**Kick-off: driverless straddle tractor for narrow vineyards**

Our crews work vineyards on contract with field equipment that we build ourselves. Drivers are scarce, and ordinary tractors don't fit between rows 1.1 m apart. We need a driverless tractor on four wheels that straddles one row and works the soil on both sides of it. We'll build 25 a year.

**The row**
- The straddled row is 1.4 m high and 400 mm wide.
- The neighbouring rows leave us 900 mm on each side of its middle.
- All four wheels must carry load with one of them 80 mm above the others.
- The headland allows a turning circle of 7 m over the bodywork.

**The work**
- Two tools, one on each side: 150 kg and 3 kN of draught each, at up to 6 km/h on near-level ground.
- They must lift by 300 mm.
- Our tools clamp to a 40 x 60 mm bar, 60 upright, with 16 mm cross holes every 50 mm. They use half-inch ISO 7241-A couplers.
- It climbs 30% with the tools raised.
- It works 12 hours without a stop for energy.

**Transport and care**
- At most 3.5 m long, 2.4 m high and 2,000 kg empty. It travels lashed to a trailer.
- Electrics are 12 V, like the rest of our fleet.
- One person services it in the field. No cover that comes off for service may weigh over 25 kg.
- Expect mud, dust, rain and 40 °C.

**People nearby**
- Safety functions meet PL d of ISO 13849-1.
- Whoever is touched by its front or rear must not be crushed.

**Money and means**
The build cost should stay under €95,000, bought units included. We have a general fabrication and assembly shop. Our suppliers cast, forge, machine, mould plastics and rubber, cut and form sheet, bend tube, coat, and make electronics. Dealers in engines, batteries, electric and hydraulic drives and controls deliver in small lots.

---

## What the row and the tools demand

I size for 1,800 kg empty plus 300 kg of tools.

- **Working on the level:** 6,000 N of draught plus 8% rolling resistance (1,650 N) is 7.65 kN. At 6 km/h that is 12.7 kW at the ground.
- **Climbing 30%, tools raised:** 5,920 + 1,580 N = 7.5 kN.
- **Grip:** 7.65 kN is 37% of the loaded weight. Two driven wheels would need 74%, too much for loose soil, so all four drive.

## Choosing the layout around an open tunnel

| Choice | Taken | Rejected, and why |
|---|---|---|
| Energy | Diesel, 41 kW | Battery: 12.7 kW x 12 h = 152 kWh. At 0.15 kWh/kg that is 1,000 kg, half the mass limit |
| Engine place | Lengthwise in the left pod | Across the pod: engine and pumps are 789 long, and 595 is free. Over the tunnel: its 195 kg with pumps would stand about 0.65 m higher, so the machine would tip sooner |
| Drive | A hydraulic motor in each wheel | Shafts: a bevel gear at the top and foot of each steered leg |
| Steering | All four wheels, ±40° | Front only: an 8.9 m circle. Four wheels need 5.9 m |
| Uneven ground | Rear axle rocks on one pin | Rigid frame: one wheel hangs free on the first bump |

Fuel, valves, battery and controls fill the right pod, opposite the engine. The 532 mm particulate filter lies on the roof, because upright it would pass 2.4 m.

## Wheels that steer without fighting their own pull

The track is 1,160, so the tyres run between the rows. Each steering axis passes through the tyre's middle. An axis 200 mm beside it would add 3.64 kN x 0.2 m = 730 N m of steering torque at full pull.

The leg therefore arches over the tyre, with 26 mm of room for mud. A 65 mm kingpin rises from it into a tall column, whose bushes are 876 apart. At peak wheel torque the ground pulls with 1,400 / 0.385 = 3,640 N. At the lower bush the pin sees 3,640 x 0.938 = 3.4 kN m, or 127 MPa. I use heat-treated 42CrMo4 and keep welds off it: its flange is shrunk on, pinned, and held by six M12 bolts.

| Axis | Needs | Has |
|---|---|---|
| Wheel | 736 N m working, 722 climbing | 900 rated, 1,400 peak |
| Steering, standing still | 0.7 x 5,150 N x 0.26 m / √8 = 330 N m | 1,085 N m at the worse lock, 80 bar |
| Tool lift | about 170 kg x 9.81 x 0.33 m = 550 N m | 2,550 N m at 180 bar |

The four 300 cm³ motors take 50 L/min at 6 km/h. The 28 cm³ pump gives 73 at 2,600 rpm.

## A rear axle that rocks above the vines

The pivot has to lie over the tunnel, at 1,790. The axle rocks ±5°, which is 101 mm between its wheels. Rubber buffers meet it from 4.2°, or 85 mm. Sliding acetal pads take the wheels' fore-and-aft pull, so that the pivot is left with weight, side force and end thrust.

The 100 x 100 x 5 beam hangs from its middle: 5,150 N x 0.58 m / 54,200 mm³ = 55 MPa. Shocks of 2.5 times give 138, against a yield of 355. Side force at the wheels bends beam and kingpins further; that, and fatigue at the beam's welds, must be worked out before release.

## Tools beside the trunks

A parallelogram of 330 mm links lifts each tool bar by 334 without tilting it. A single-acting ram raises it and weight lowers it. A cross tube slides in a sleeve, so tools can reach toward the trunks. The tubes' inner ends stand 300 to 600 apart.

## Stopping for people

A bumper alone can't stop it from 6 km/h. Even at the 3.5 m limit, each end has 235 mm of crush depth. Stopping in that takes 1.67² / (2 x 0.235) = 5.9 m/s² with no reaction time.

So a safety lidar clears the way for 6 km/h, forward only. In reverse, in turns, after each halt and near obstacles it creeps at 1 km/h. There, pressure-sensitive edges that crush 60 mm stop it. Two relays in series cut each valve rail, and every stop also stops the diesel.

## Making 25 a year without moulds

The cost aim rules out tools that 25 machines must repay. A cast leg needs a pattern and machining. A welded one needs a jig, and the same leg fits all four corners.

| Pieces | Material | Process, and what it asks |
|---|---|---|
| Rails, posts, beams | S355 tube | Sawn, welded; square cuts, vent holes |
| Leg cheeks, backs, soffits | S235, 8 mm | Laser, brake; inner bends of 10 |
| Motor plates, lift links | S355, 15 and 10 mm | Laser; bores finished after welding where they must line up |
| Kingpins, joint pins | 42CrMo4 | Milled and ground; turned |
| Column and link bushes | Phosphor bronze | Turned, pressed in |
| Tanks | S235, 3 mm | Folded, welded |
| Side covers | DC01, 1.5 mm | Folded flat facets |
| Exhaust and charge pipes | Stainless 304, aluminium | Mandrel-bent |

One right-hand cover would weigh about 2.4 m² x 11.8 = 28 kg, so I split it. The panel that comes off for service weighs about 20 kg. It hangs on pegs and knobs.

The main bought parts are the engine, pumps, wheel motors, rams, valves, coolers, wheels, controllers, sensors and safety edges. The radiator draws 0.9 m³/s through 0.2 m² of slots in the tunnel wall, at 4.5 m/s.

## Hoses that follow a steered leg

Each leg gets one sleeved bundle, 36 across, which loops from the frame to the leg. The arm on the leg is mitred 30°, so its clip leans along the loop. Lines between the pods cross over the tunnel in clips and clamps. Diesel and power cables have separate lanes.

## Assembly and service

1. Weld frame, rocker, legs and tanks, and paint them. Bore the columns in line and press in the bushes.
2. Hang the rocker. Push the kingpins up through the columns, then fit levers, rams and legs.
3. Fit the tool lifts, then slide the power unit in from the left.
4. Add tanks, coolers, controls, wheels and hoses, and covers last.

Filters unscrew above holes in the decks. A leg comes off its flange with the kingpin left in place.

## Check against the brief

| Target | Verdict |
|---|---|
| Row 1.4 m high | Met: over 1,600 under the fully tilted rear beam |
| Row 400 wide | Met on level ground: 590 between the legs. Missed with the rocker at its end: a rear guard's foot comes to 159 from the middle, 41 inside the row's band. The rear legs must stand further out and the rocker stop sooner, but not before a wheel is 80 up, worked out together, as 41 alone would put a bumper at 865 + 41 = 906. Cross tubes must be pulled out where foliage is wide |
| 900 per side | Met going straight with the front wheels level: 837 over the left stop button, 865 over a rear bumper with the rocker at its end. Missed with the right front wheel 80 up: the frame leans, and the button comes to about 944, the heat shield to 954. The left pod's outside must come in by up to 54; the engine's room for that has to be worked out, and the exhaust, which would meet the top rail, needs another path. In the row the controller must keep steering under 11°, a limit that isn't in the model yet, because past that a bumper's inner end enters the row's band even on level ground. Missed when it steers so far with the rocker at its end: a rear bumper's outer end swings out by 520 x sin 11° - 160 x (1 - cos 11°) = 96, to about 960. The limit must fall, to under 4° with the rear axle as drawn, and has to be worked out with the new one |
| One wheel 80 up | Met: 85 before the buffers touch |
| 7 m circle | Met: 5.9 |
| Tools, 6 km/h | Met on the level: 736 of 900 N m. Tools in the soil on 30% need 1,300, within peak only |
| 300 lift; bar and couplers | Met: 334; as given |
| 30% climb | Met in torque: 722 of 900 N m. Grip of the less loaded axle is to be tested |
| 12 hours | Met by calculation: about 75 of 109 L, at 21 kW average |
| Length, height | Met: 3,180 and 2,180 |
| 2,000 kg | Not shown: 1,800 is what I size for. Pieces, hoses and fluids must be added up before release; weigh the first machine |
| Lashing | Four eyes on the frame; what they and their welds hold under slanting straps isn't shown and has to be calculated |
| 12 V | Met |
| Service by one person, covers 25 kg | Met for the two side covers that come off for service: about 20 each. The right tunnel liner weighs 26, but stays on. One person's access is to be tested |
| 40 °C, mud, rain | To be tested, above all the cooling |
| PL d | To be tested: the units are chosen for it, but the whole chain must be validated |
| No crushing | To be tested: about 50 mm of stopping from 1 km/h, against 60 of crush. Missed for someone lying below an edge, or standing between the rear bumpers as it reverses |
| €95,000 | Not costed: bought units, material and shop hours must be priced before release. Folded covers, one leg for four corners and stock hydraulics serve it |

**Weak spots**
- The rear tyres move about 3 mm sideways for each mm that they rise or fall against the frame.
- The lidar misses the ground just ahead of the edges, and the tyres' inner sides have no edges. Each bumper needs a second edge, low down but clear of the 80 mm that a wheel must climb. Fixed there, it would strike the foot of a 30% slope: when the tyre meets that, the ground under the bumper's front is (520 - 385 x tan 8.35°) x 0.3 = 139 high. How the edge gives way upward has to be worked out; its clearance over clods, and whether it meets a lying limb, have to be tested. A hinged guard under each pod must keep people out from between front and rear wheels, where edges would be in the tools' way; its room beside the tools has to be worked out, as a cross tube pulled fully out reaches 780, past the sill at 705.
- Nothing senses a person in the 590 between the rear bumpers when it reverses, and the tail beam, 1,650 up, would strike a head. That opening needs a sensing device that lets the vines through; which one has to be worked out before release.
- With a full bump and a hard inward turn together, a rear bundle bends to an estimated 112 mm. I want 126; the hoses alone allow 108. The rear loops must be rerouted to keep 126, or a hose may burst.
- Stability across a slope needs a tilt test. Its result sets the lean at which the inertial unit's two safe outputs stop the machine, and the release waits for it.

**Next: the model below lacks these changes**
1. Redraw edges, side guards, hose loops and rear axle, and add the rear opening's sensing device and the steering limit; they hold up its release.
2. Redraw the left pod; it holds up the release too.

design.py (build123d, millimetres) builds the pieces and their assembly, and ends with product, the parts list, where each made piece names the folder of its shop programs. Its other words: bodies: what moves as one, the first standing still; joins: how the copies of a body hold; joints: a tree, each at 0 in the pose drawn; stops: copies that meet at the end of a range; loops: pins that close a linkage; couples: gears, screws, belts and cables; rolls: how it runs on the floor; springs: their two ends; cables: drawn only; order: each copy with the way it comes from, and how far; show: about six seconds of the product at work; along: threaded on before the wire is fixed; bends: pressed aside as the other moves; yearly: how many are made in a year; spec: the ratings, loads, sizes and flows of such a product; drives: what moves each axis; tools: tool points with their payload. Part 1 of 7:

FILE: design.py
"""X to the machine's right, y forward, z up."""
import functools
import math

from build123d import *

# ---------------------------------------------------------------- sizes

# Axes
TRACK, WHEELBASE, TYRE_R = 1160, 2140, 385
KX, KY = TRACK / 2, WHEELBASE / 2
SIDES = (-1, 1)
CORNERS = {"front left": (-1, 1), "front right": (1, 1), "rear left": (-1, -1), "rear right": (1, -1)}
LOCK, ROCK, TRIP, LIFT_SWING = 40, 5, 7, 67  # degrees of steering, rocker, bumper and tool lift

# Hollow sections: width, height, wall
RAIL, BEAM, TAIL_BEAM, TAIL_POST = (80, 100, 5), (100, 100, 5), (60, 80, 5), (80, 60, 5)
OUTRIGGER, LIGHT_TUBE, HOSE_ARM = (100, 50, 4), (40, 40, 3), (40, 60, 3)
TOOL_BAR, TOOL_SLEEVE, CROSS_TUBE = (40, 60, 4), (70, 70, 4), (60, 60, 5)
CLEAR = {3: 3.4, 4: 4.5, 5: 5.5, 6: 6.6, 8: 9, 10: 11, 12: 13.5, 16: 17.5}
SLIP, VENT = 0.2, 5  # play of a cut hole over a turned boss that is welded into it; vent of a closed tube
TUBE_PLAY = 1  # of a cut hole or a turned socket over tube as rolled, which is up to 1% large (EN 10219); the welds bridge it
TUBE_SET = (TUBE_PLAY - SLIP) / 2  # a cut hole lies this far off its tube, so that one side of it locates the tube for tacking
NECK, NECK_L, NECK_HOLE = 22, 18, 22.5  # M22 x 1.5 necks of buttons and lamps, in their standard panel hole
RIVET_HOLE = 4.3  # for 4 mm rivets, with room for the powder coat
UNC = 15.875  # 5/8-11 sockets of the satellite antennas
PITCH = {3: 0.5, 4: 0.7, 5: 0.8, 6: 1, 8: 1.25, 10: 1.5, 12: 1.75, 14: 2, 16: 2, NECK: 1.5, UNC: 2.309}
NUT_HOLE = {6: 9, 8: 11, 10: 13}  # small-head rivet nuts, wherever a wall is thinner than its screw
NUT_SOLD, NUT_GRIP = {6: 18, 8: 21, 10: 25}, {6: (2.5, 4.5), 8: (3, 5.5), 10: (3.5, 6)}  # their length as sold, and the walls that they grip
NUT_L, NUT_PLAIN = {6: 15, 8: 18, 10: 22}, {6: 7, 8: 9, 10: 10}  # as set: length, and depth to the thread

# Chassis
RAIL_X, RAIL_Z, FRONT_Y, TAIL_Y = 345, 900, 1120, -1205
RAIL_DRAIN, RAIL_DRAIN_YS = 8, (TAIL_Y + 25, FRONT_Y - 25)  # water leaves a side rail at whichever end is lower
RAIL_IN, RAIL_OUT, RAIL_TOP = RAIL_X - RAIL[0] / 2, RAIL_X + RAIL[0] / 2, RAIL_Z + RAIL[1]
BEAM_Z = 1630
BEAM_TOP, BEAM_MID = BEAM_Z + BEAM[1], BEAM_Z + BEAM[1] / 2
ARCH_Y, MID_Y, TAIL_POST_Y = -945, -100, TAIL_Y + TAIL_POST[1] / 2
POST_YS = (KY, MID_Y, ARCH_Y)
OUTRIGGER_YS, SILL_X, SILL_T = (-605, 0, 560, 740), 700, 5
SILL_PROFILE = [(-730, RAIL_Z), (-670, RAIL_Z - OUTRIGGER[1]), (810, RAIL_Z - OUTRIGGER[1]), (870, RAIL_Z)]
DECK_T, DECK_REAR = 5, -940
DECK_Z, HOSE_HOLE = RAIL_Z + DECK_T, (560, -80)
GROMMET_HOLE, HOSE_D, CLAMP_H, LANE_X, LANE_PITCH = 30, 12, 22, 514, 16  # steering hoses run side by side under the roof bows
DECKS = {-1: (750, 250), 1: (SILL_X, 1000)}  # outer edge and front end
TOP_X, TOP_Z, TOP_YS = 675, 1895, (-990, 1000)
TOP_MID, TOP_IN, TOP_OUT = TOP_Z - LIGHT_TUBE[1] / 2, TOP_X - LIGHT_TUBE[0] / 2, TOP_X + LIGHT_TUBE[0] / 2
BOW_YS = (-920, -600, MID_Y, 570, 975)
UPRIGHTS = [(-TOP_X, BOW_YS[0]), (-TOP_X, MID_Y), (TOP_X, BOW_YS[0]), (TOP_X, 140), (TOP_X, BOW_YS[-1])]
RIBS, PROP_YS = [(-1, BOW_YS[0]), (1, BOW_YS[0]), (1, BOW_YS[-1])], (BOW_YS[0], BOW_YS[-1])  # ribs carry the decks' ends, props the roof frame
ROOF_T, TRAY_HALF, TRAY_YS = 4, 375, (-140, 945)
ROOF_Z, TRAY_Z = TOP_Z + ROOF_T, BEAM_TOP + ROOF_T
BEAM_END = 535
YOKE_T, YOKE_R, YOKE_L, TIE_Z = 10, 60, 160, 1060
DROP_X = BEAM_END - BEAM[0] / 2
LINER_T, LINER_ZS, LINER_X = 2, (1050, 1310, 1560), 200
POST_ZS = (LINER_ZS[0], 1180, *LINER_ZS[1:])  # the nose covers take one screw more
PIVOT_Z, PIVOT_HALF, PIVOT_LUG_T, ROCKER_LUG_T, ROCKER_LUG_Y, BOSS_D, ROCKER_HEAD_D = 1790, 92, 20, 15, 30, 90, 78
SHIM_T, FLOAT, BORING = 1, 0.3, 0.3  # shim rings are picked to leave this end float; what is bored out of a boss after welding
GUIDE_ARM, GUIDE_L, GUIDE_Z, GUIDE_HALF = (60, 60, 6), 160, 1310, 75
PAD_US, PAD_W, PAD_T, PAD_SHIM_T, PAD_SCREW_US = (30, GUIDE_L), 50, 20, 4, (75, 135)
# The buffers meet the rocker's legs 690 under the pivot: 7.4 kN and 0.95 MPa with one wheel off the ground
BUFFER_D, BUFFER_H, BUFFER_Z, BUFFER_BAR_T, BUFFER_BAR_HALF = 100, 40, 1100, 15, 55
BUFFER_SQUEEZE = 10  # what a buffer gives under its rated load; the rocker's range ends there
BUFFER_X = (DROP_X - BEAM[0] / 2 - (PIVOT_Z - BUFFER_Z + BUFFER_D / 2) * math.sin(math.radians(ROCK))) / math.cos(math.radians(ROCK)) - BUFFER_H + BUFFER_SQUEEZE

# Steering columns
KINGPIN_D, KINGPIN_Z, COLUMN_D, COLUMN_WALL = 65, 796, 76.1, 4
KINGPIN_BAR, KINGPIN_GROUND, KINGPIN_LEAD = 66, KINGPIN_D - 0.04, 0.8  # peeled h9 bar leaves the grinder 0.5 a side, for its tolerance and its bow; lead-ins for flange, bushes and hub
COLLAR_D, COLLAR_L, COLLAR_SOCKET, COLLAR_BORING, NIPPLE_Z = 90, 80, 15, 0.8, 17
BUSH_D, BUSH_L, BUSH_FLANGE_D, BUSH_FLANGE_T = 75, 34, 90, 6
GREASE_GROOVE, GREASE_HOLE = (KINGPIN_D + 2.5, 4), 4
COLUMN_Z0, COLUMN_Z1, SPACER_D = 921, 1831, 75
HUB_D, HUB_H, HUB_Z = 100, 63, COLUMN_Z1 + BUSH_FLANGE_T + FLOAT + SHIM_T
KEY_W, KEY_H, KEY_L, KEY_SUNK, KEY_TURNS = 18, 11, HUB_H, 7, (0, 180)  # two keys, DIN 6885 for a shaft of 65
KEYWAY_TO, CAP_TAP, END_PLAY = KINGPIN_D / 2 + KEY_H - KEY_SUNK + 0.3, (16, 32, 40), 1.3  # M16: thread and core depth; room for a shim and play under a circlip
CAP_D, CAP_T, CAP_Z = 85, 8, HUB_Z + HUB_H
LEVER_L, LEVER_T, FORK_GAP = 130, 8, 26
LEVER_EYE = 25  # the lever's end is round about its pin, and passes the engine cradle at full lock
PIN_D, GROOVE = 25, (23.9, 1.3)  # pins of rams and links, with their DIN 471 groove
RAM_Z, ANCHOR_X, ANCHOR_POST = CAP_Z - 25, 140, (80, 80, 5)
STEER_REACH, PISTON_L = KX - ANCHOR_X, 28
STEER_STROKE = [math.hypot(STEER_REACH + k * LEVER_L * math.sin(math.radians(LOCK)), LEVER_L * (1 - math.cos(math.radians(LOCK)))) - STEER_REACH for k in SIDES]
STEER_RAM = dict(reach=STEER_REACH, stroke=STEER_STROKE, barrel=(45, 305), d=60, bore=50, rod=25, piston=150, eyes=(FORK_GAP - 4, FORK_GAP - 4), ports=(70, 260))
SENSOR_Z, SENSOR_T, SENSOR_FOOT, SENSOR_PITCH = 1926, 4, (95, 113), 44

# Legs: u runs inboard from the kingpin. They stand 26 clear of the tyre all round, for its growth and for mud
LEG_HALF, LEG_T, LEG_BEND = 125, 8, 10
LEG_IN = LEG_HALF - LEG_T
LEG_NOSE, LEG_TOP, LEG_SOFFIT, LEG_FOOT, LEG_BACK = -80, 833, KINGPIN_Z, 245, 279  # the motor guards on their backs leave the row 590 clear
MOTOR_U, MOTOR_PLATE_T, MOTOR_PLATE_TOP = 157, 15, 762
LEG_KNEE = MOTOR_U + 5 + MOTOR_PLATE_TOP - LEG_SOFFIT  # where the soffit turns down at 45 degrees
LEG_RIDGE = [(LEG_NOSE, LEG_SOFFIT), (LEG_NOSE, LEG_TOP), (195, LEG_TOP), (LEG_BACK, 749), (LEG_BACK, 540)]
FLANGE_D, FLANGE_HALF, FLANGE_T, FLANGE_PCD, FLANGE_TURNS = 170, 60, 16, 136, (-38, 0, 38)  # six M12 bolts hold the kingpin's flange on the leg
FLANGE_HUB_D, FLANGE_TOP, SHRINK, LEG_PAD_T, DOWEL_D, DOWEL_Z = 95, KINGPIN_Z + 80, 0.09, 20, 12, KINGPIN_Z + 15  # its hub is shrunk on and pinned where the moment is least
MOTOR_PCD, MOTOR_PILOT, MOTOR_FLANGE_T = 190, 160, 17
STUD_PCD, HUB_PILOT, DISC_U, DISC_T, BEAD_R, RIM_HALF = 140, 94, -34, 8, 203, 101.5  # 8 x 16 rim, five M14 x 1.5 studs
STUD_HOLE, CONE_D, STUD_L = 15, 24, 18  # each wheel nut draws its 90 degree cone into a bare seat of the disc
LUGS = 18
GUARD_T, GUARD_TOP, GUARD_U, GUARD_ZS = 3, 535, 258, (290, 490)
HOSE_WINDOW = (209, 458, 60, 84)
ARM_U, HOSE_ARM_U, BUMPER_Z, HOSE_ARM_Z, ARM_FLANGE_T, ARM_BOLT = 205, 205, 350, 690, 8, 46
ARM_ROOT, HOSE_ARM_END, ARM_CAP_T, HOSE_RING_T, HOSE_RING_BORE = LEG_HALF + ARM_FLANGE_T, 302, 5, 6, 52
HOSE_LEAN, HOSE_RING_UP, HOSE_CLIP_DOWN = 30, 15, 20  # the hose arm is mitred, so that its ring and clip lean out along the loop; their places from the cap's middle
BUNDLE_X, GUIDE_Y, LOOP_Z = 428, 1110, 965  # where the leg bundles leave the frame
TRIP_V, BAR_FRONT, BAR_REAR, BAR_T, BAR_US, BAR_GAP, TRIP_SLEEVE_D = 417, 445, 399, 3, (-160, 285), 41, 18
# A two-channel pressure-sensitive edge covers each bar from end to end, trips at any place and crushes 60 there. The machine stops in 50 from the
# 1 km/h at which it starts, reverses and nears an obstacle. Before the tyre the bar gives way as well, 25 at the tread's middle, and works a switch
EDGE_DEPTH, EDGE_H, EDGE_RAIL, BAR_WAIST = 75, 44, 12, 421
EDGE_RIVET_US = [BAR_US[0] + (BAR_US[1] - BAR_US[0]) * (k + 0.5) / 5 for k in range(5)]
HEAD_U, HEAD_T, SPRING_U, SWITCH_U = ARM_U - 55, 8, ARM_U - 39, ARM_U + 50
HEAD_V = TRIP_V - (TRIP_V - BAR_REAR) / math.cos(math.radians(TRIP)) - (ARM_U - HEAD_U) * math.tan(math.radians(TRIP))
SPRING_D, SPRING_WIRE, SPRING_COILS, SPRING_FREE, SPRING_L = 24, 3, 8, 63, BAR_FRONT - BAR_T - HEAD_V

# Tool lifts: y and z from the lower pivot
LIFT_X, LIFT_Y, LIFT_Z, LINK_L, LINK_PITCH, LINK_ANGLE = 540, 430, 480, 330, 105, 57
HORN_L, HORN_ANGLE, LIFT_ANCHOR = 142, 39, (-15, 385)
LIFT_T, POST_IN, LINK_IN, LINK_R = 10, 50, 30, 30
LINK_BOSS_D, LINK_BOSS_L, LINK_BUSH_D, LINK_BUSH_L, LINK_BUSH_FLANGE = 42, 93, 30, 25, 2.5
CARRIER = (-LINK_L * math.cos(math.radians(LINK_ANGLE)), LINK_L * math.sin(math.radians(LINK_ANGLE)))
HORN = (HORN_L * math.cos(math.radians(HORN_ANGLE - LINK_ANGLE)), HORN_L * math.sin(math.radians(HORN_ANGLE - LINK_ANGLE)))
HORN_LOWERED = [HORN_L * f(math.radians(HORN_ANGLE - LINK_ANGLE + LIFT_SWING)) for f in (math.cos, math.sin)]
LIFT_REACH = math.dist(HORN, LIFT_ANCHOR)
LIFT_RAM = dict(reach=LIFT_REACH, stroke=[math.dist(HORN_LOWERED, LIFT_ANCHOR) - LIFT_REACH, 0], barrel=(25, 262), d=50, bore=40, rod=25, piston=205, eyes=(2 * POST_IN - 2, 2 * LINK_IN - 2), ports=(55,))
SLEEVE_AT, SLEEVE_L = (-90, 33), 150  # from the carrier's lower pin
TOOL_BAR_L, TOOL_HOLE_D, TOOL_HOLE_PITCH, CROSS_TUBE_XS = 620, 16, 50, (150, 630)

# Engine bay: the crank's axis where it leaves the flywheel housing
ENGINE = Vector(-520, 520, 1270)
ENGINE_PLATE_T, ENGINE_L, MOUNT_D, MOUNT_H, FOOT_L = 12, 435, 70, 45, 45
BEARER_X, BEARER_YS = -TOP_OUT + RAIL[0] / 2, (410, 960)
MOUNT_XS, MOUNT_YS = (BEARER_X, -RAIL_X), (ENGINE.Y - ENGINE_PLATE_T - FOOT_L, ENGINE.Y + ENGINE_L - FOOT_L)
SAE5_D, SAE5_PCD, SAE_B_PILOT, SAE_B_BOLTS, SAE_A_PILOT, SAE_A_BOLTS, PUMP_L = 356, 333.4, 101.6, 146, 82.55, 106.4, 220  # SAE 5, B and A faces
SAE5_PILOT, REGISTER_D, REGISTER_BORE, REGISTER_T, REGISTER_PCD = 314.3, 314.24, 236, 6, 272  # the ring that centres the pump plate in the flywheel housing
COUPLING_D, COUPLING_PCD, COUPLING_T, FLYWHEEL_Y = 215.9, 200, 10, 25  # SAE 6.5 flywheel face
PIPE_D, PIPE_WALL, PIPE_BEND, CHARGE_BEND, HOSE_WALL = 50, 2, 85, 125, 5
EXHAUST_XS, EXHAUST_Y, EXHAUST_ZS, BELLOWS_L = (-627, -777), 455, (1560, 1980), 150
CHARGE_XS, CHARGE_Y, CHARGE_ZS = (-460, -790), 720, (1272, 1370, 1772)
CHARGE_GAP = 10  # inside their hose the charge pipe ends short of the intercooler's spigot, so that it can move with the engine
TURBO_INLET, BOOST_OUTLET = (-425, EXHAUST_Y, 1622), (-685, 655, 1400)  # mouths of the compressor's inlet elbow and of its delivery pipe
ALTERNATOR, PULLEY_DS, PULLEY_YS, BELT_W, BELT_T = (-185, 135), (144, 56), (ENGINE_L + 20, ENGINE_L + 42), 18, 4.5  # from the crank; a 5PK belt
BOOST_D, BOOST_X, BOOST_Y, TIE_ZS, TIE_W, TIE_T = 36, -800, BOOST_OUTLET[1], (1520, 1635), 7.6, 1.8  # the blue hose takes the boost to the intercooler; it is tied to the charge pipe, which brings it back
BEAD_D, BEAD_L = 53, 55  # SAE J1231 beads keep the hoses on
HOSE_BORE = 48.5  # as sold: the hoses stretch 3% onto their spigots
ELBOW_X, ELBOW_TOP = -700, 1415
LATTICE_T, LATTICE_X, LATTICE_FRONT, LATTICE_BAND = 5, -TOP_OUT - 5, 1235, 1805
DPF_X, DPF_D, DPF_YS, DPF_BANDS, PROBE_YS, PROBE_H = -500, 150, (-30, 490), (60, 215, 375), (140, 420), 22

# Covers
SKIN_T, SKIN_BOTTOM, CREASE_Z, SHOULDER_Z, SKIN_LEAN, RETURN_X = 2, 925, 1435, 1655, 55, 650
COVER_T, TOP_RETURN_X = 1.5, {-1: 712, 1: 700}  # each side panel weighs under 25 kg; its top return is cut back for the steering lever on the rocker
SKIN_TOP = TOP_Z + COVER_T
CREASE_X = {-1: 820, 1: 765}
COVER_REAR = {-1: (-1020, -1215, -1170), 1: (-1005, -1150, -1105)}  # y of the rear fold at top, crease and bottom
COVER_RETURN = {-1: 0.32, 1: 1.05}  # how far the returns run back for each mm inboard
COVER_FRONT = {-1: [(270, SKIN_BOTTOM), (300, 1100), (220, CREASE_Z), (-60, SKIN_TOP)], 1: [(1095, SKIN_BOTTOM), (1128, 1175), (1128, CREASE_Z), (1128, 1670), (1000, SKIN_TOP)]}
PEG_YS, TANK_COVER_YS, PEG_D, PEG_H = (-960, -550, -150), (400, 900), 10, 14  # the two service covers hang on pegs; the tank cover stays on
KNOB_Z, KNOB_YS = 975, {-1: (-915, -470, -215, 190), 1: (-850, -330, 90, 370, 880)}
WINDOW_ZS, WINDOW_RAKE, WINDOWS = (1725, 1823), 65, {-1: (-1010, -140), 1: (-640, 150)}
FUEL_WINDOW, KEYPAD_WINDOW = [(425, 1605), (615, 1605), (540, 1760), (350, 1760)], [(-180, 1305), (110, 1305), (145, 1385), (-145, 1385)]
KEYPAD_X, KEYPAD_Z, PANEL_T, PANEL_HALF, PANEL_REAR = 738, 1345, 4, 50, -190  # the keypad's panel stands on the frame, behind its window
CHEVRON_W, CHEVRON_SWEEP, CHEVRON_YS = 80, 225, {-1: (-140,), 1: (-250, 450)}
PANEL_X = RAIL_IN - 2 * LINER_T
NOSE_Y, FASCIA_Y, FASCIA_ZS, TAIL_FACE_Y = 1375, 1410, (1590, 1655, 1752), -1280
SHELF_T, SHELF_HALF, SHELF_Z, HOOD_Z, HOOD_Y = 5, 280, 1720, 2005, 1265
LAMP_X, LAMP_Z, LAMP_BACK_Y = 415, 1680, 1262
BRIDGE_W, BRIDGE_BEND, BRIDGE_PATH = 30, 6, [(-115, SHELF_Z), (-115, HOOD_Z - SKIN_T), (115, HOOD_Z - SKIN_T), (115, SHELF_Z)]
HOOD_STAY_Y, HOOD_STAY_PATH = 1092, [(-70, BEAM_TOP), (-70, HOOD_Z - SKIN_T), (70, HOOD_Z - SKIN_T), (70, BEAM_TOP)]
NOSE_REACH, TAIL_REACH, TAIL_STAY_X, KNOB_BRACKET_T = NOSE_Y - SKIN_T - FRONT_Y, TAIL_Y - TAIL_FACE_Y - SKIN_T, 165, 8  # stays behind the end covers
ISOLATOR_Y, ISOLATOR_Z, ISOLATOR_KNOB_D = 680, 1660, 44
ISOLATOR_BODY, ISOLATOR_STUD_X, ISOLATOR_STUD_L = (76, 76, 40), 20, 30
BOX_BAR_T = 6
CONTROL = Vector(RAIL_OUT + BOX_BAR_T, MID_Y, 1330)  # middle of the control box's back
BOX, BOX_DEPTH, BOX_BOLT, BOX_LUG, PLATE_Z, PLATE_T = 400, 135, 160, 215, 10, 4
BOARD, BOARD_T, BOARD_AT, BOARD_HOLES, STANDOFF_H = (160, 140), 1.6, (-85, -75), (74, 64), 8
SOCKETS_AT = [(-62.2, 58), (-18, 55), (28.8, 54), (-28, -58), (56, -56)]  # first pins on the relay board: supply, computers, valves, stop channels, engine run
TANK_T, TANK_XS, TANK_Z, TANK_LAND = 3, (396, 644), 925, 6
FUEL_TANK, OIL_TANK = dict(ys=(215, 905), top=1585, port=10, cock=45), dict(ys=(-845, -175), top=1245, port=45, cock=50)  # 110 litres; 45 litres under 6 of air
FUEL_FILLER, FILLER_LEAN, FILLER_L = (590, 470, FUEL_TANK["top"]), 45, 110  # the neck leans out to its window, so that a nozzle goes in straight
OIL_FILLER = (-490, sum(OIL_TANK["ys"]) / 2, OIL_TANK["top"])  # halfway along the tank, where its vented cap stays over air uphill and downhill
HATCH, HATCH_D, HATCH_BORE, HATCH_PCD = (-535, -700, OIL_TANK["top"]), 180, 130, 156
HATCH_RING_T, GASKET_T, HATCH_LID_T, BOSS_H, BOSS_HOLE, BAFFLE_Y, BAFFLE_H, SENDER_H = 8, 1.5, 5, 12, 24, -500, 190, 25
TAIL_D, DIP_L, RETURN_TAIL_D, RETURN_TAIL_L, RETURN_TAIL_Z, RETURN_LEAN = 16, 250, 20, 55, 24, 11  # dip tubes end 210 under the full mark
FILTER_SIZES, FILTER_HEAD, FILTER_ROOM, FILTER_DRAIN = ((110, 120, 230), (90, 80, 180)), 55, 35, 40  # oil and fuel; each can unscrews over a hole in its deck
STAND_W, STAND_DEPTH, STAND_T, STAND_H = 90, 35, 4, FILTER_ROOM + FILTER_SIZES[0][2]

# Hoses and cables run in lanes, in rubber-lined clips on weld studs. Diesel crosses 300 ahead of the power cables
REACH, CLIP_W, CLIP_T = {6: 30, 10: 19, 12: 20, 14: 21, 16: 22, 22: 25, 28: 28, 36: 43}, 16, 3  # by diameter: from the face to the line's middle
WELD_STUD, STUD_FOOT = (8, 10), (16, 2)  # diameter and height
BUNDLE_DROPS = dict(zip(CORNERS, (220, KY - BEAM[0] / 2 - REACH[36], -912, -912)))  # y where each bundle comes down
COOLER_YS, PRESSURE_Y, LIFT_FEED_Y, LIFT_BACK_Y, COUPLER_YS, LIFT_HOSE_X = (-385, -265), -305, -335, -360, (-105, -130), 660
ALTERNATOR_Y, STARTER_Y, ECU_Y, TRUNK_Y, DIESEL_YS, REAR_FEED_Y, REAR_TRUNK_Y, ALTERNATOR_DROP = 497, 553, 575, 598, (934, 917), -680, -800, 350
BATTERY_X, DIESEL_XS, TRUNK_ZS, RETURN_ZS, DRAIN_Z = TOP_IN - REACH[12], (404, 424), (1712, 1690, 1668, 1646), (1450, 1143), 1270
DRIVE_YS, MOTOR_DRAIN_Y, BRAKE_LANE_X = (80, 120), 165, -320
COAX_XS, SIDE_LEAD_XS, LEFT_LEAD, NOSE_LEAD_ZS, SENSOR_LANE_Z, ROOF_LEAD_YS, TAIL_LEAD_Y = (340, 370, 456), (590, 608), (285, -70), (1772, 1792), 1812, (-900, -916), -915


# ---------------------------------------------------------------- places

UP, DOWN, FORE, AFT, RIGHT, LEFT = (0, 0, 1), (0, 0, -1), (0, 1, 0), (0, -1, 0), (1, 0, 0), (-1, 0, 0)
HERE = Location()


def seat(at, out=UP):
    """The place of a screw or fitting: on the face where it bears, z away from the work."""
    return Location(Plane(at, z_dir=out))


def within(frames, places):
    return [frame * place for frame in frames for place in places]


def sunk(seats, depth):
    return [s * Pos(Z=-depth) for s in seats]


def behind(seats, depth):
    """The places of nuts on the far face of a wall."""
    return [s * Rot(X=180) for s in sunk(seats, depth)]


def ring(count, d, start=0):
    return [(d / 2 * math.cos(a), d / 2 * math.sin(a)) for a in (math.radians(start + 360 * k / count) for k in range(count))]


def handed(z):
    """On each leg at a height: x inboard, y toward the machine's end."""
    return [leg * Pos(Z=z) * Rot(X=0 if s * e < 0 else 180) for leg, (s, e) in zip(LEGS, CORNERS.values())]


def skin(side, y, z):
    """A point on the outside of a side cover."""
    edge = SKIN_TOP if z > CREASE_Z else SKIN_BOTTOM
    return Vector(side * (CREASE_X[side] - SKIN_LEAN * (z - CREASE_Z) / (edge - CREASE_Z)), y, z)


def skin_out(side, z):
    return Vector(side, 0, SKIN_LEAN / ((SKIN_TOP if z > CREASE_Z else SKIN_BOTTOM) - CREASE_Z)).normalized()


def on_skin(side, y, z, proud=0):
    return Location(Plane(skin(side, y, z) + skin_out(side, z) * proud, x_dir=FORE, z_dir=skin_out(side, z)))


def returned(side, point, x=RETURN_X):
    """Where the rear return of a side cover, starting at a point of its fold, comes to x."""
    return Vector(side * x, point.Y - (abs(point.X) - x) * COVER_RETURN[side], point.Z)


def chevron_y(tip, z):
    return tip - CHEVRON_SWEEP * (z - CREASE_Z) / ((SKIN_TOP if z > CREASE_Z else SKIN_BOTTOM) - CREASE_Z)


def grille_rivets(side):
    rear, front = WINDOWS[side]
    return [on_skin(side, y, z) for y in (rear + 80, front - 30) for z in (WINDOW_ZS[0] - 14, WINDOW_ZS[1] + 14)]


def chevron_rivets(side, tip):
    return [on_skin(side, chevron_y(tip, z) + k * 15, z, COVER_T) for z in (1020, 1350, 1520, 1872) for k in SIDES]


def knobs(side):
    return [on_skin(side, y, KNOB_Z) for y in KNOB_YS[side]]


def pegs(side):
    return [Pos(side * TOP_X, y, TOP_Z) for y in PEG_YS]


def liner_screws(side):
    """Screws of a tunnel liner alone, and those that it shares with the nose and tail covers."""
    alone = [seat((side * (RAIL_IN - LINER_T), y, z), (-side, 0, 0)) for y in (*POST_YS, TAIL_POST_Y) for z in LINER_ZS if z == LINER_ZS[0] or y in POST_YS[1:]]
    return alone, [seat((side * PANEL_X, y, z), (-side, 0, 0)) for y, zs in ((KY, POST_ZS), (TAIL_POST_Y, LINER_ZS)) for z in zs[1:]]


def tank_bolts(side, tank):
    return [seat((side * x, y, DECK_Z + TANK_T)) for x in (TANK_XS[0] + 35, TANK_XS[1] - 35) for y in (tank["ys"][0] - 26, tank["ys"][1] + 26)]


def clamp_half(ways):
    return (ways + 1) * LANE_PITCH / 2


def clamp_screws(ways):
    return [seat((k * clamp_half(ways), 0, -CLAMP_H), DOWN) for k in SIDES]


def ears(name):
    """The two screws of a unit that stands on ears."""
    place, (length, *_), ear = UNITS[name]
    return [place * Pos(k * (length / 2 + 13), 0, ear) for k in SIDES]


LEGS = [Pos(s * KX, e * KY) * Rot(Z=90 + 90 * s) for s, e in CORNERS.values()]
ENDWAYS = [Pos(s * KX, e * KY) * Rot(Z=90 - 90 * e) for s, e in CORNERS.values()]
AXLES = within(LEGS, [Pos(Z=TYRE_R)])
BUMPERS, HOSE_ARMS = handed(BUMPER_Z), handed(HOSE_ARM_Z)
HOSE_TUBES = [Pos(s * (KX - HOSE_ARM_U), e * KY, HOSE_ARM_Z) * Rot(Z=90 - 90 * e) for s, e in CORNERS.values()]
HOSE_MITRE = Pos(Y=HOSE_ARM_END) * Rot(X=-HOSE_LEAN)
HOSE_CAPS = within(HOSE_TUBES, [HOSE_MITRE])
HOSE_AXES = within(HOSE_CAPS, [Pos(Y=ARM_CAP_T + REACH[36])])  # z runs up the bundle
TRIP_PIVOTS = [Location((b * Pos(ARM_U, TRIP_V)).position) for b in BUMPERS]
STEER_RAMS = [Location(Plane((s * ANCHOR_X, e * (KY + LEVER_L), RAM_Z), x_dir=(s, 0, 0), z_dir=(0, 0, -s * e))) for s, e in CORNERS.values()]
COLLARS = within(ENDWAYS, [Pos(Z=COLUMN_Z0) * Rot(Z=90), Pos(Z=COLUMN_Z1) * Rot(Z=90) * Rot(X=180)])
ANCHORS = [Pos(s * ANCHOR_X, e * KY) * Rot(Z=90 - 90 * e) for s, e in CORNERS.values()]
PIVOT = Pos(0, -KY, PIVOT_Z)
ROCKER_BOSS = PIVOT * Location(Plane((0, 0, 0), x_dir=UP, z_dir=FORE))
ROCKER_GUIDES = [Location(Plane((s * RAIL_OUT, k * GUIDE_HALF - KY, GUIDE_Z), x_dir=(s, 0, 0), z_dir=(0, -k, 0))) for k in (1, -1) for s in SIDES]
NOSE_STAYS = [Pos(s * RAIL_X, FRONT_Y, 1555) for s in SIDES]
TAIL_STAYS = [Location(Plane((s * RAIL_X, TAIL_Y, 1600), x_dir=(s, 0, 0), z_dir=(0, 0, -s))) for s in SIDES]
LIFTS = [Pos(s * LIFT_X, LIFT_Y, LIFT_Z) for s in SIDES]
LOWER_LINKS, UPPER_LINKS = (within(LIFTS, [Pos(Z=z) * Rot(X=-LINK_ANGLE)]) for z in (0, LINK_PITCH))
CARRIERS = within(LIFTS, [Pos(0, *CARRIER)])
SLEEVES = within(CARRIERS, [Pos(0, *SLEEVE_AT)])
LINK_BOSSES = within(LOWER_LINKS + UPPER_LINKS, [Location(Plane((0, y, 0), x_dir=way, z_dir=RIGHT)) for y, way in ((0, AFT), (-LINK_L, FORE))])
LIFT_RAMS = within(LIFTS, [Location(Plane((0, *LIFT_ANCHOR), x_dir=(0, HORN[0] - LIFT_ANCHOR[0], HORN[1] - LIFT_ANCHOR[1]), z_dir=RIGHT))])
CRANK = Location(ENGINE)
PUMP = CRANK * Pos(Y=-ENGINE_PLATE_T)
BOX_BACK = Location(Plane(CONTROL, x_dir=FORE, z_dir=RIGHT))
BOX_PLATE = BOX_BACK * Pos(Z=PLATE_Z + PLATE_T)

# Units on two ears: place, length, width and height
UNITS = {
    "Header tank": (Pos(-520, -400, ROOF_Z) * Rot(Z=90), (300, 200, 85), 6),
    "Modem": (Pos(195, -765, ROOF_Z) * Rot(Z=90), (130, 90, 40), 6),
    "Inertial unit": (Pos(250, 0, TRAY_Z), (70, 60, 40), 6),
    "Flow divider": (Pos(0, 120, TRAY_Z) * Rot(Z=90), (260, 130, 105), 6),
    "Air cleaner": (Pos(40, 400, TRAY_Z), (380, 160, 170), 6),
    "Intercooler": (Pos(-150, 770, TRAY_Z) * Rot(Z=90), (270, 440, 95), 6),
    "Front node": (Pos(220, 800, TRAY_Z) * Rot(Z=90), (140, 60, 35), 6),
    "Engine relay box": (Pos(190, 665, TRAY_Z), (130, 70, 55), 6),
    "Rear node": (Pos(-200, -800, ROOF_Z), (140, 60, 35), 6),
    "Valve bank": (Pos(530, -390, DECK_Z) * Rot(Z=90), (260, 110, 130), 6),
    "Fuse box": (Pos(195, (ALTERNATOR_Y + STARTER_Y) / 2, TRAY_Z), (170, 80, 55), 6),
    "Sounder": (Pos(130, 860, TRAY_Z), (50, 50, 60), 6),
    "Navigation computer": (BOX_PLATE * Pos(-85, 70), (130, 110, 60), 4),
    "Hydraulic controller": (BOX_PLATE * Pos(95, 85), (110, 90, 45), 4),
    "Safety controller": (BOX_PLATE * Pos(95, -20), (100, 70, 45), 4),
    "Satellite receiver": (BOX_PLATE * Pos(95, -110), (100, 50, 30), 4),
    "Supply converter": (BOX_PLATE * Pos(-60, 152), (100, 44, 25), 4),
}
BOXED = ("Navigation computer", "Hydraulic controller", "Safety controller", "Satellite receiver", "Supply converter")
DIVIDER_COILS = [UNITS["Flow divider"][0] * seat((k * 40, -110, 31), AFT) for k in (1, -1)]  # brake valve and free-wheel bypass
COOLER, COOLER_W = Pos(0, -325, ROOF_Z), 420
# The radiator fills the gap between two posts and draws through slots in the tunnel's liner, which keeps its hot air from its inlet.
# That air leaves by the pod's open ends, window and roof
RADIATOR, RADIATOR_SIZE, RADIATOR_DEPTH, FAN_D, FAN_Z = Pos(-RAIL_IN, (ARCH_Y + MID_Y) / 2, 1350), (640, 530), 80, 280, 90
RADIATOR_LUG_W, RADIATOR_LUG_T, RADIATOR_LUG_X, RADIATOR_BOLT_ZS, RADIATOR_REACH = 45, 8, -20, (-200, 200), (MID_Y - ARCH_Y - RAIL[1]) / 2
RADIATOR_LUGS = [RADIATOR * Pos(RADIATOR_LUG_X, k * (RADIATOR_REACH - RADIATOR_LUG_W / 2)) for k in SIDES]
RADIATOR_PORTS = [RADIATOR * seat((-RADIATOR_DEPTH - 40, RADIATOR_SIZE[0] / 2 - 25, z), LEFT) for z in (235, -55)]
EARTH_STUDS, EARTH_STUD_L, EARTH_COLLAR = [seat((RAIL_X, ARCH_Y + RAIL[1] / 2, 1200), FORE), Pos(-RAIL_X, 800, RAIL_TOP), Pos(RAIL_X, 450, TRAY_Z)], 24, 8  # for the straps of battery, engine and fuse box
BATTERY, BATTERY_SIZE = Pos(520, -730, DECK_Z), (175, 278, 190)  # EN 50342 size L3
FILTER_STANDS = [Pos(-650, 200, DECK_Z), Pos(590, 110, DECK_Z)]
STRAP_W, STRAP_T, STRAP_PLAY = 40, 3, 0.5
STRAP_PAD_T, STRAP_SQUEEZE = 20, 8  # the strap squeezes two foam pads onto the battery, which may be 3 lower than its size
STRAP_H = BATTERY_SIZE[2] + STRAP_PAD_T - STRAP_SQUEEZE
STRAP_PATH = [(s * (BATTERY_SIZE[0] / 2 + x), STRAP_T + z) for s in SIDES for x, z in ((40, 0), (STRAP_T + STRAP_PLAY, 0), (STRAP_T + STRAP_PLAY, STRAP_H))[::-s]]
LIDAR, COWL_XS, COWL_YS, COWL_ZS = Pos(0, 1345, SHELF_Z), (100, 290), (-890, -640), (1985, 2030)

# Fittings on M22 necks
NOSE_STOPS = [seat((s * 410, NOSE_Y, 1490), FORE) for s in SIDES]
SIDE_STOPS = {-1: on_skin(-1, 0, 1560), 1: seat((KEYPAD_X, 80, KEYPAD_Z), RIGHT)}
TAIL_STOPS = [seat((s * 568, TAIL_FACE_Y, 1590), AFT) for s in SIDES]
STOPS = [*NOSE_STOPS, *SIDE_STOPS.values(), *TAIL_STOPS]
HEADLAMPS = [seat((s * LAMP_X, FASCIA_Y, LAMP_Z), FORE) for s in SIDES]
TAIL_LAMPS = [seat((s * 435, TAIL_FACE_Y, 1530), AFT) for s in SIDES]
KEYPAD, TOWER = Location(Plane((KEYPAD_X, -50, KEYPAD_Z), x_dir=FORE, z_dir=RIGHT)), seat((0, -645, ROOF_Z))
ISOLATOR = Location(Plane((TOP_OUT + SILL_T, ISOLATOR_Y, ISOLATOR_Z), x_dir=FORE, z_dir=RIGHT))
ISOLATOR_STUDS = [ISOLATOR * seat((k * ISOLATOR_STUD_X, 0, -SILL_T - ISOLATOR_BODY[2]), DOWN) for k in SIDES]  # battery's side, switched side
COUPLERS = [seat((s * x, HOSE_HOLE[1], RAIL_Z), DOWN) for s in SIDES for x in (430, 480)]
GLANDS = [BOX_BACK * seat((x, BOX / 2, 75), FORE) for x in (-150, -90, -30, 30, 90, 150)]  # M25, for the trunks
AERIAL_GLANDS = [BOX_BACK * seat((x, BOX / 2, 112), FORE) for x in (120, 165)]  # M12
ANTENNAS = [seat((-580, -880, ROOF_Z)), seat((500, BOW_YS[-1] - 42, ROOF_Z))]
WHIPS = [seat((590, BOW_YS[0] - 42, ROOF_Z)), seat((0, 1130, HOOD_Z))]

# Screws, in the frame of what they hold
MOTOR_BOLTS = [seat((MOTOR_U - MOTOR_FLANGE_T, y, z), LEFT) for y, z in ring(6, MOTOR_PCD, 30)]
STUDS = [seat((DISC_U - DISC_T, y, z), LEFT) for y, z in ring(5, STUD_PCD, 90)]
GUARD_SCREWS = [seat((GUARD_U, k * (LEG_HALF + GUARD_T), z), (0, k, 0)) for k in SIDES for z in GUARD_ZS]
FLANGE_BOLTS = [Rot(Z=angle) * Pos(0, k * FLANGE_PCD / 2, LEG_TOP + FLANGE_T) for k in SIDES for angle in FLANGE_TURNS]
DOWEL = seat((FLANGE_HUB_D / 2, 0, DOWEL_Z), RIGHT)
ARM_BOLTS = [seat((0, ARM_ROOT, k * ARM_BOLT), FORE) for k in SIDES]
EDGE_SCREWS = [seat((u, BAR_FRONT - BAR_T, 0), AFT) for u in (-130, 20, SPRING_U, 273)]  # the head of the third centres the spring
BRACKET_SCREWS = [seat((u, 0, BEAM_TOP + YOKE_T + SENSOR_T)) for u in SENSOR_FOOT]
SENSOR_SCREWS = [seat((0, k * SENSOR_PITCH / 2, SENSOR_Z + SENSOR_T + 5)) for k in SIDES]
SET_BOLTS = [seat((k * TOOL_HOLE_PITCH / 2, 0, TOOL_SLEEVE[1] / 2)) for k in SIDES]
BELL_BOLTS = [seat((x, -ENGINE_PLATE_T, z), AFT) for x, z in ring(8, SAE5_PCD, 22.5)]
NOSE_BOLTS = [seat((x, ENGINE_L + ENGINE_PLATE_T, z), FORE) for x in (-85, 85) for z in (-45, 45)]
COUPLING_BOLTS = [seat((x, FLYWHEEL_Y - COUPLING_T, z), AFT) for x, z in ring(6, COUPLING_PCD)]
PUMP_BOLTS = [seat((k * SAE_B_BOLTS / 2, -16, 0), AFT) for k in SIDES]
GEAR_PUMP_BOLTS = [seat((k * SAE_A_BOLTS / 2, -PUMP_L - 12, 0), AFT) for k in SIDES]
MOUNTS = [seat((x, y, RAIL_TOP)) for y in MOUNT_YS for x in MOUNT_XS]
MOUNT_BOLTS = sunk(MOUNTS, -MOUNT_H - ENGINE_PLATE_T)
DPF_BOLTS = [seat((DPF_X + k * 100, y, ROOF_Z + 6)) for k in SIDES for y in (100, 340)]
PROBES = [Pos(DPF_X, y, EXHAUST_ZS[1]) * Rot(Y=-25) * Pos(Z=DPF_D / 2 - 4) for y in PROBE_YS]
COOLER_BOLTS = [COOLER * Pos(k * (COOLER_W / 2 + 14), y, 6) for k in SIDES for y in (-150, 150)]
RADIATOR_BOLTS = within(RADIATOR_LUGS, [seat((6, 0, z), RIGHT) for z in RADIATOR_BOLT_ZS])
STRAP_BOLTS = [BATTERY * Pos(k * (BATTERY_SIZE[0] / 2 + 26), 0, STRAP_T) for k in SIDES]
ISOLATOR_SCREWS = [ISOLATOR * Pos(k * 32, TOP_MID - ISOLATOR_Z) for k in SIDES]
SWITCH_SCREWS = [Pos(k * 30, -k * 28) for k in SIDES]  # two keep the isolator from turning
FILTER_BOLTS = [[seat((k * 20, STAND_T, FILTER_ROOM + height - FILTER_HEAD / 2), FORE) for k in SIDES] for *_, height in FILTER_SIZES]
PANEL_Y = UPRIGHTS[3][1] - LIGHT_TUBE[1] / 2
PANEL_SCREWS = [seat((TOP_X, PANEL_Y - PANEL_T, KEYPAD_Z + k * 35), AFT) for k in SIDES]
TANK_COVER_SCREWS = [Pos(TOP_X, y, SKIN_TOP) for y in TANK_COVER_YS]
LUG_SCREWS = [BOX_BACK * Pos(x * BOX_LUG, y * BOX_BOLT, 4) for x in SIDES for y in SIDES]
PLATE_SCREWS = [BOX_PLATE * Pos(x * BOX_BOLT, y * BOX_BOLT) for x in SIDES for y in SIDES]
PAD_SCREWS = [seat((u, 0, -GUIDE_ARM[2]), DOWN) for u in PAD_SCREW_US]
STAY_SCREWS = within(NOSE_STAYS, [seat((0, NOSE_REACH + SKIN_T, 0), FORE)]) + within(TAIL_STAYS, [seat((TAIL_STAY_X, TAIL_REACH + SKIN_T, 0), FORE)])
CROSS_TUBE_HOLES = [SET_BOLTS[1] * Pos(-k * TOOL_HOLE_PITCH, 0, -TOOL_SLEEVE[2]) for k in range(5)]
LID_SCREWS = [BOX_BACK * Pos(x * (BOX / 2 - 9), y * (BOX / 2 - 9), BOX_DEPTH + 6) for x in SIDES for y in SIDES]
STANDOFFS = [BOX_PLATE * Pos(BOARD_AT[0] + x * BOARD_HOLES[0], BOARD_AT[1] + y * BOARD_HOLES[1]) for x in (-1, 0, 1) for y in SIDES]
CEILING_SCREWS = [seat((k * LINER_X, y, BEAM_Z - LINER_T), DOWN) for y in POST_YS for k in SIDES]
FASCIA_SCREWS = [seat((k * 240, FASCIA_Y, LAMP_Z), FORE) for k in SIDES]
CHIN_SCREWS = [seat((k * 70, FASCIA_Y + SKIN_T, LAMP_Z), FORE) for k in SIDES]
HOOD_SCREWS = [seat((k * x, y, HOOD_Z)) for x, y in ((85, HOOD_Y), (45, HOOD_STAY_Y)) for k in SIDES]
LIDAR_SCREWS = [LIDAR * seat((k * 32, 0, -SHELF_T), DOWN) for k in SIDES]
COWL_SCREWS = [seat((x, y, ROOF_Z + SKIN_T)) for x in (COWL_XS[0] - 18, COWL_XS[1] + 18) for y in (COWL_YS[0] + 25, COWL_YS[1] - 25)]
SHIELD_SCREWS = [seat((LATTICE_X - SKIN_T, EXHAUST_Y + k * 108, 1830), LEFT) for k in SIDES]
SIDE_GUARD_SCREWS = [seat((LATTICE_X - SKIN_T, 300, z), LEFT) for z in (945, 1000)]
BOW_Z, PORT_XS = TOP_Z - LIGHT_TUBE[1], sorted(s * (ANCHOR_X + port) for s in SIDES for port in STEER_RAM["ports"])
RAM_CLAMPS, LANE_CLAMPS = [Pos(x, y, BOW_Z) for y in (BOW_YS[0], BOW_YS[-1]) for x in PORT_XS], [Pos(LANE_X, y, BOW_Z) for y in BOW_YS[1:4]]
CLAMP_SCREWS = within(RAM_CLAMPS, clamp_screws(1)) + within(LANE_CLAMPS, clamp_screws(4))
LEFT_DECK_BOLTS = tank_bolts(-1, OIL_TANK)
RIGHT_DECK_BOLTS = tank_bolts(1, FUEL_TANK) + ears("Valve bank") + STRAP_BOLTS
ROOF_BOLTS = DPF_BOLTS + COOLER_BOLTS + ears("Header tank") + ears("Modem") + ears("Rear node")
TRAY_BOLTS = [e for name in ("Inertial unit", "Flow divider", "Air cleaner", "Intercooler", "Front node", "Engine relay box", "Fuse box", "Sounder") for e in ears(name)]
BELT_GUARD_X = -805
BELT_GUARD_SCREWS = [seat((BELT_GUARD_X, 792, z), LEFT) for z in (1350, 1460)]
DRAINS = [seat((s * sum(TANK_XS) / 2, y, TANK_Z), DOWN) for s, y in zip(SIDES, (-390, 370))]  # over the decks' windows
SENDERS = [Pos(-590, -430, OIL_TANK["top"]), Pos(450, 760, FUEL_TANK["top"])]
SIGHT_GLASS = seat((-TANK_XS[1], -260, OIL_TANK["top"] - 40), LEFT)  # at the full mark
DRAIN_TAILS = [Pos(x, BAFFLE_Y - 55, OIL_TANK["top"]) for x in (-600, -545)]  # case drains and the lifts' oil come home past cooler and filter, behind the baffle
HATCH_SCREWS = [Pos(HATCH) * Pos(x, y, HATCH_RING_T + GASKET_T + HATCH_LID_T) for x, y in ring(6, HATCH_PCD)]
PULLEY_GUARD_Y = 1004
PULLEY_SCREWS = [seat((x, PULLEY_GUARD_Y, 1445), FORE) for x in (-590, -470)]


def clips(d, host, out, way, *feet):
    """Clips for a line of that diameter which runs that way, standing on a face of the host."""
    return [(d, host, Location(Plane(foot, x_dir=way, z_dir=out))) for foot in feet]


def bow_clips(d, x, *numbers):
    return [c for n in numbers for c in clips(d, f"Roof bow-{n}", DOWN, FORE, (x, BOW_YS[n - 1], BOW_Z))]


def tray_clips(d, y, *xs):
    return clips(d, "Equipment tray-1", UP, RIGHT, *[(x, y, TRAY_Z) for x in xs])


def crossing_clips(d, y):
    return [c for n, s in enumerate(SIDES, 1) for c in clips(d, f"Roof rail-{n}", UP, RIGHT, (s * (RAIL_IN + 20), y, BEAM_TOP))]


def drop_clip(d, side, y, z=1670):
    return clips(d, f"Roof rail-{SIDES.index(side) + 1}", (side, 0, 0), UP, (side * RAIL_OUT, y, z))


def trunk_clips(d, lane, *ys):
    return clips(d, "Roof rail-2", RIGHT, FORE, *[(RAIL_OUT, y, TRUNK_ZS[lane]) for y in ys])


CLIPS = [  # those of the hose arms first
    *[(d, host, cap * place) for n, cap in enumerate(HOSE_CAPS, 1) for d, host, place in clips(36, f"Hose arm cap-{n}", FORE, UP, (0, ARM_CAP_T, -HOSE_CLIP_DOWN))],
    # Leg bundles
    *drop_clip(36, -1, BUNDLE_DROPS["front left"]), *clips(36, "Side rail-1", LEFT, FORE, *[(-RAIL_OUT, y, LOOP_Z) for y in (380, 750)]),
    *bow_clips(36, BUNDLE_X, 4), *drop_clip(36, 1, BUNDLE_DROPS["front right"]), *clips(36, "Column tie-2", AFT, UP, (BUNDLE_X, KY - BEAM[0] / 2, TIE_Z + 65)),
    *[c for n, s in enumerate(SIDES, 5) for c in bow_clips(36, s * BUNDLE_X, 3, 2) + clips(36, f"Post-{n}", (s, 0, 0), UP, *[(s * RAIL_OUT, BUNDLE_DROPS["rear left"], z) for z in (1560, 1140)])],

    # Drive loop, working circuit, lifts, couplers and drains
    *[c for y in DRIVE_YS for c in tray_clips(28, y, -340)], *tray_clips(12, MOTOR_DRAIN_Y, -320), *clips(10, "Equipment tray-1", UP, FORE, (BRAKE_LANE_X, 255, TRAY_Z)),
    *crossing_clips(22, PRESSURE_Y), *crossing_clips(22, COOLER_YS[1]), *clips(22, "Roof plate-1", UP, RIGHT, *[(300, y, ROOF_Z) for y in COOLER_YS]),
    *clips(22, "Upright-2", RIGHT, FORE, (-TOP_IN, MID_Y, RETURN_ZS[0])), *clips(28, "Upright-2", LEFT, FORE, (-TOP_OUT, MID_Y, RETURN_ZS[1])),
    *clips(28, "Left deck-1", UP, FORE, *[(-TOP_OUT - REACH[28], y, DECK_Z) for y in (-540, -750)]), *clips(16, "Upright-2", LEFT, FORE, (-TOP_OUT, MID_Y, DRAIN_Z)),
    *crossing_clips(16, LIFT_FEED_Y), *crossing_clips(16, LIFT_BACK_Y),
    *[c for n, s in zip((3, 7), SIDES) for c in clips(16, f"Outrigger-{n}", DOWN, FORE, (s * LIFT_HOSE_X, OUTRIGGER_YS[2], RAIL_Z - OUTRIGGER[1]))],
    *[c for y in COUPLER_YS for c in tray_clips(16, y, -300, 340) + clips(16, "Post-3", LEFT, UP, (-RAIL_OUT, y, 1400))],
    # Diesel
    *clips(10, "Side rail-2", UP, FORE, *[(RAIL_X, y, RAIL_TOP) for y in (250, 550, 850)]), *[c for y in DIESEL_YS for c in tray_clips(10, y, -320, 0, 320)],
    *clips(10, "Fuel tank end-2", FORE, UP, *[(x, FUEL_TANK["ys"][1] + TANK_T, z) for x in DIESEL_XS for z in (1280, 1560)]),
    # Battery, starter and alternator cables, feeds and trunks
    *bow_clips(12, BATTERY_X, 2, 3, 4), *clips(12, "Upright-4", LEFT, FORE, (TOP_IN, UPRIGHTS[3][1], BOW_Z - REACH[12])),
    *tray_clips(12, STARTER_Y, -320, -60), *drop_clip(12, -1, STARTER_Y), *tray_clips(10, ECU_Y, -280, -20), *tray_clips(14, TRUNK_Y, -240, 60, 330), *drop_clip(14, -1, TRUNK_Y),
    *tray_clips(10, ALTERNATOR_Y, -260, 0), *drop_clip(10, -1, ALTERNATOR_DROP), *clips(10, "Side rail-1", UP, FORE, (-RAIL_X, 630, RAIL_TOP)), *clips(10, "Engine bearer-1", UP, FORE, (BEARER_X, 755, RAIL_TOP)),
    *trunk_clips(14, 0, 210), *trunk_clips(12, 1, -500, -130, 270), *trunk_clips(14, 2, -500, 120, 480), *trunk_clips(14, 3, -400, 210, 620), *crossing_clips(12, REAR_FEED_Y), *crossing_clips(14, REAR_TRUNK_Y),
    # Leads
    *bow_clips(6, COAX_XS[0], 3, 4), *bow_clips(6, COAX_XS[1], 2, 3), *bow_clips(6, COAX_XS[2], 4), *bow_clips(6, LEFT_LEAD[0], 4), *tray_clips(6, LEFT_LEAD[1], -300, 150),
    *[c for x, k in zip(SIDE_LEAD_XS, SIDES) for c in bow_clips(6, x, 4) + clips(6, "Upright-4", LEFT, UP, (TOP_IN, UPRIGHTS[3][1] + k * 7, 1560 + k * 20))],
    *clips(6, "Upright-2", FORE, UP, (-TOP_X, MID_Y + LIGHT_TUBE[1] / 2, 1640)), *clips(6, "Rear arch-1", UP, RIGHT, (150, TAIL_LEAD_Y, BEAM_TOP)),
    *clips(6, "Roof plate-1", UP, RIGHT, (-400, ROOF_LEAD_YS[0], ROOF_Z), (40, ROOF_LEAD_YS[0], ROOF_Z), (0, ROOF_LEAD_YS[1], ROOF_Z)),
    *clips(6, "Anchor post-1", FORE, RIGHT, *[(-ANCHOR_X, KY + ANCHOR_POST[1] / 2, z) for z in NOSE_LEAD_ZS]), *clips(6, "Anchor post-1", AFT, RIGHT, (-ANCHOR_X, KY - ANCHOR_POST[1] / 2, SENSOR_LANE_Z)),
]


# ---------------------------------------------------------------- features that many pieces share

def outline(corners, plane=Plane.XY):
    """A sketch through corners (u, v) or (u, v, radius)."""
    with BuildSketch(plane) as sketch:
        Polygon(*[c[:2] for c in corners], align=None)
        for u, v, radius in (c for c in corners if len(c) > 2):
            fillet(sketch.vertices().sort_by_distance((u, v, 0))[0], radius)
    return sketch.sketch


def oblong(u0, u1, v0, v1, radius=0):
    return [(u, v, radius) if radius else (u, v) for u, v in ((u0, v0), (u1, v0), (u1, v1), (u0, v1))]


def plate(corners, plane, thickness, mode=Mode.ADD):
    extrude(outline(corners, plane), thickness, dir=plane.z_dir, mode=mode)


def window(corners, plane, depth=2000):
    extrude(outline(corners, plane), depth, dir=plane.z_dir, both=True, mode=Mode.SUBTRACT)


def block(xs, ys, zs, radius=0, mode=Mode.ADD):
    plate(oblong(*xs, *ys, radius), Plane.XY.offset(zs[0]), zs[1] - zs[0], mode)


def rod(d, start, end, mode=Mode.ADD):
    way = Vector(end) - Vector(start)
    with Locations(seat(start, way)):
        Cylinder(d / 2, way.length, align=(Align.CENTER, Align.CENTER, Align.MIN), mode=mode)


def drill(d, seats, depth=30, frame=HERE):
    """Holes along screws; frame is the piece's own place where the seats are the machine's."""
    with Locations(*[frame.inverse() * s * Pos(Z=0.5) for s in seats]):
        Cylinder(d / 2, depth + 0.5, align=(Align.CENTER, Align.CENTER, Align.MAX), mode=Mode.SUBTRACT)


def turn(profile, place=HERE, mode=Mode.ADD):
    """Revolves corners (radius, height) about the z of a place."""
    revolve(outline(profile, Plane(place * Rot(X=90))), Axis(place.position, Plane(place).z_dir), mode=mode)


def sleeve(outer, bore, length, edge=1, start=0):
    """The profile of a plain ring with lead-ins."""
    o, i, a, b = outer / 2, bore / 2, start, start + length
    return [(i + edge, a), (o - edge, a), (o, a + edge), (o, b - edge), (o - edge, b), (i + edge, b), (i, b - edge), (i, a + edge)]


def tube(section, plane, start, end):
    width, height, wall = section
    with BuildSketch(plane.offset(start)) as sketch:
        RectangleRounded(width, height, 2 * wall)
        RectangleRounded(width - 2 * wall, height - 2 * wall, wall, mode=Mode.SUBTRACT)
    extrude(sketch.sketch, end - start, dir=plane.z_dir)


def strip(path, thickness, radius):
    """The section of a folded strip: one face follows the path, the metal lies to its right."""
    ways = [(Vector(b) - Vector(a)).normalized() for a, b in zip(path, path[1:])]
    near, far = [], []
    for point, before, after in zip(path, [ways[0], *ways], [*ways, ways[-1]]):
        across = Vector(before.Y + after.Y, -before.X - after.X) * (thickness / (1 + before.dot(after)))
        bend = before.cross(after).Z
        radii = [(), ()] if abs(bend) < 1e-9 else [(radius,), (radius + thickness,)][::1 if bend > 0 else -1]
        near.append((*point, *radii[0]))
        far.append((point[0] + across.X, point[1] + across.Y, *radii[1]))
    return near + far[::-1]
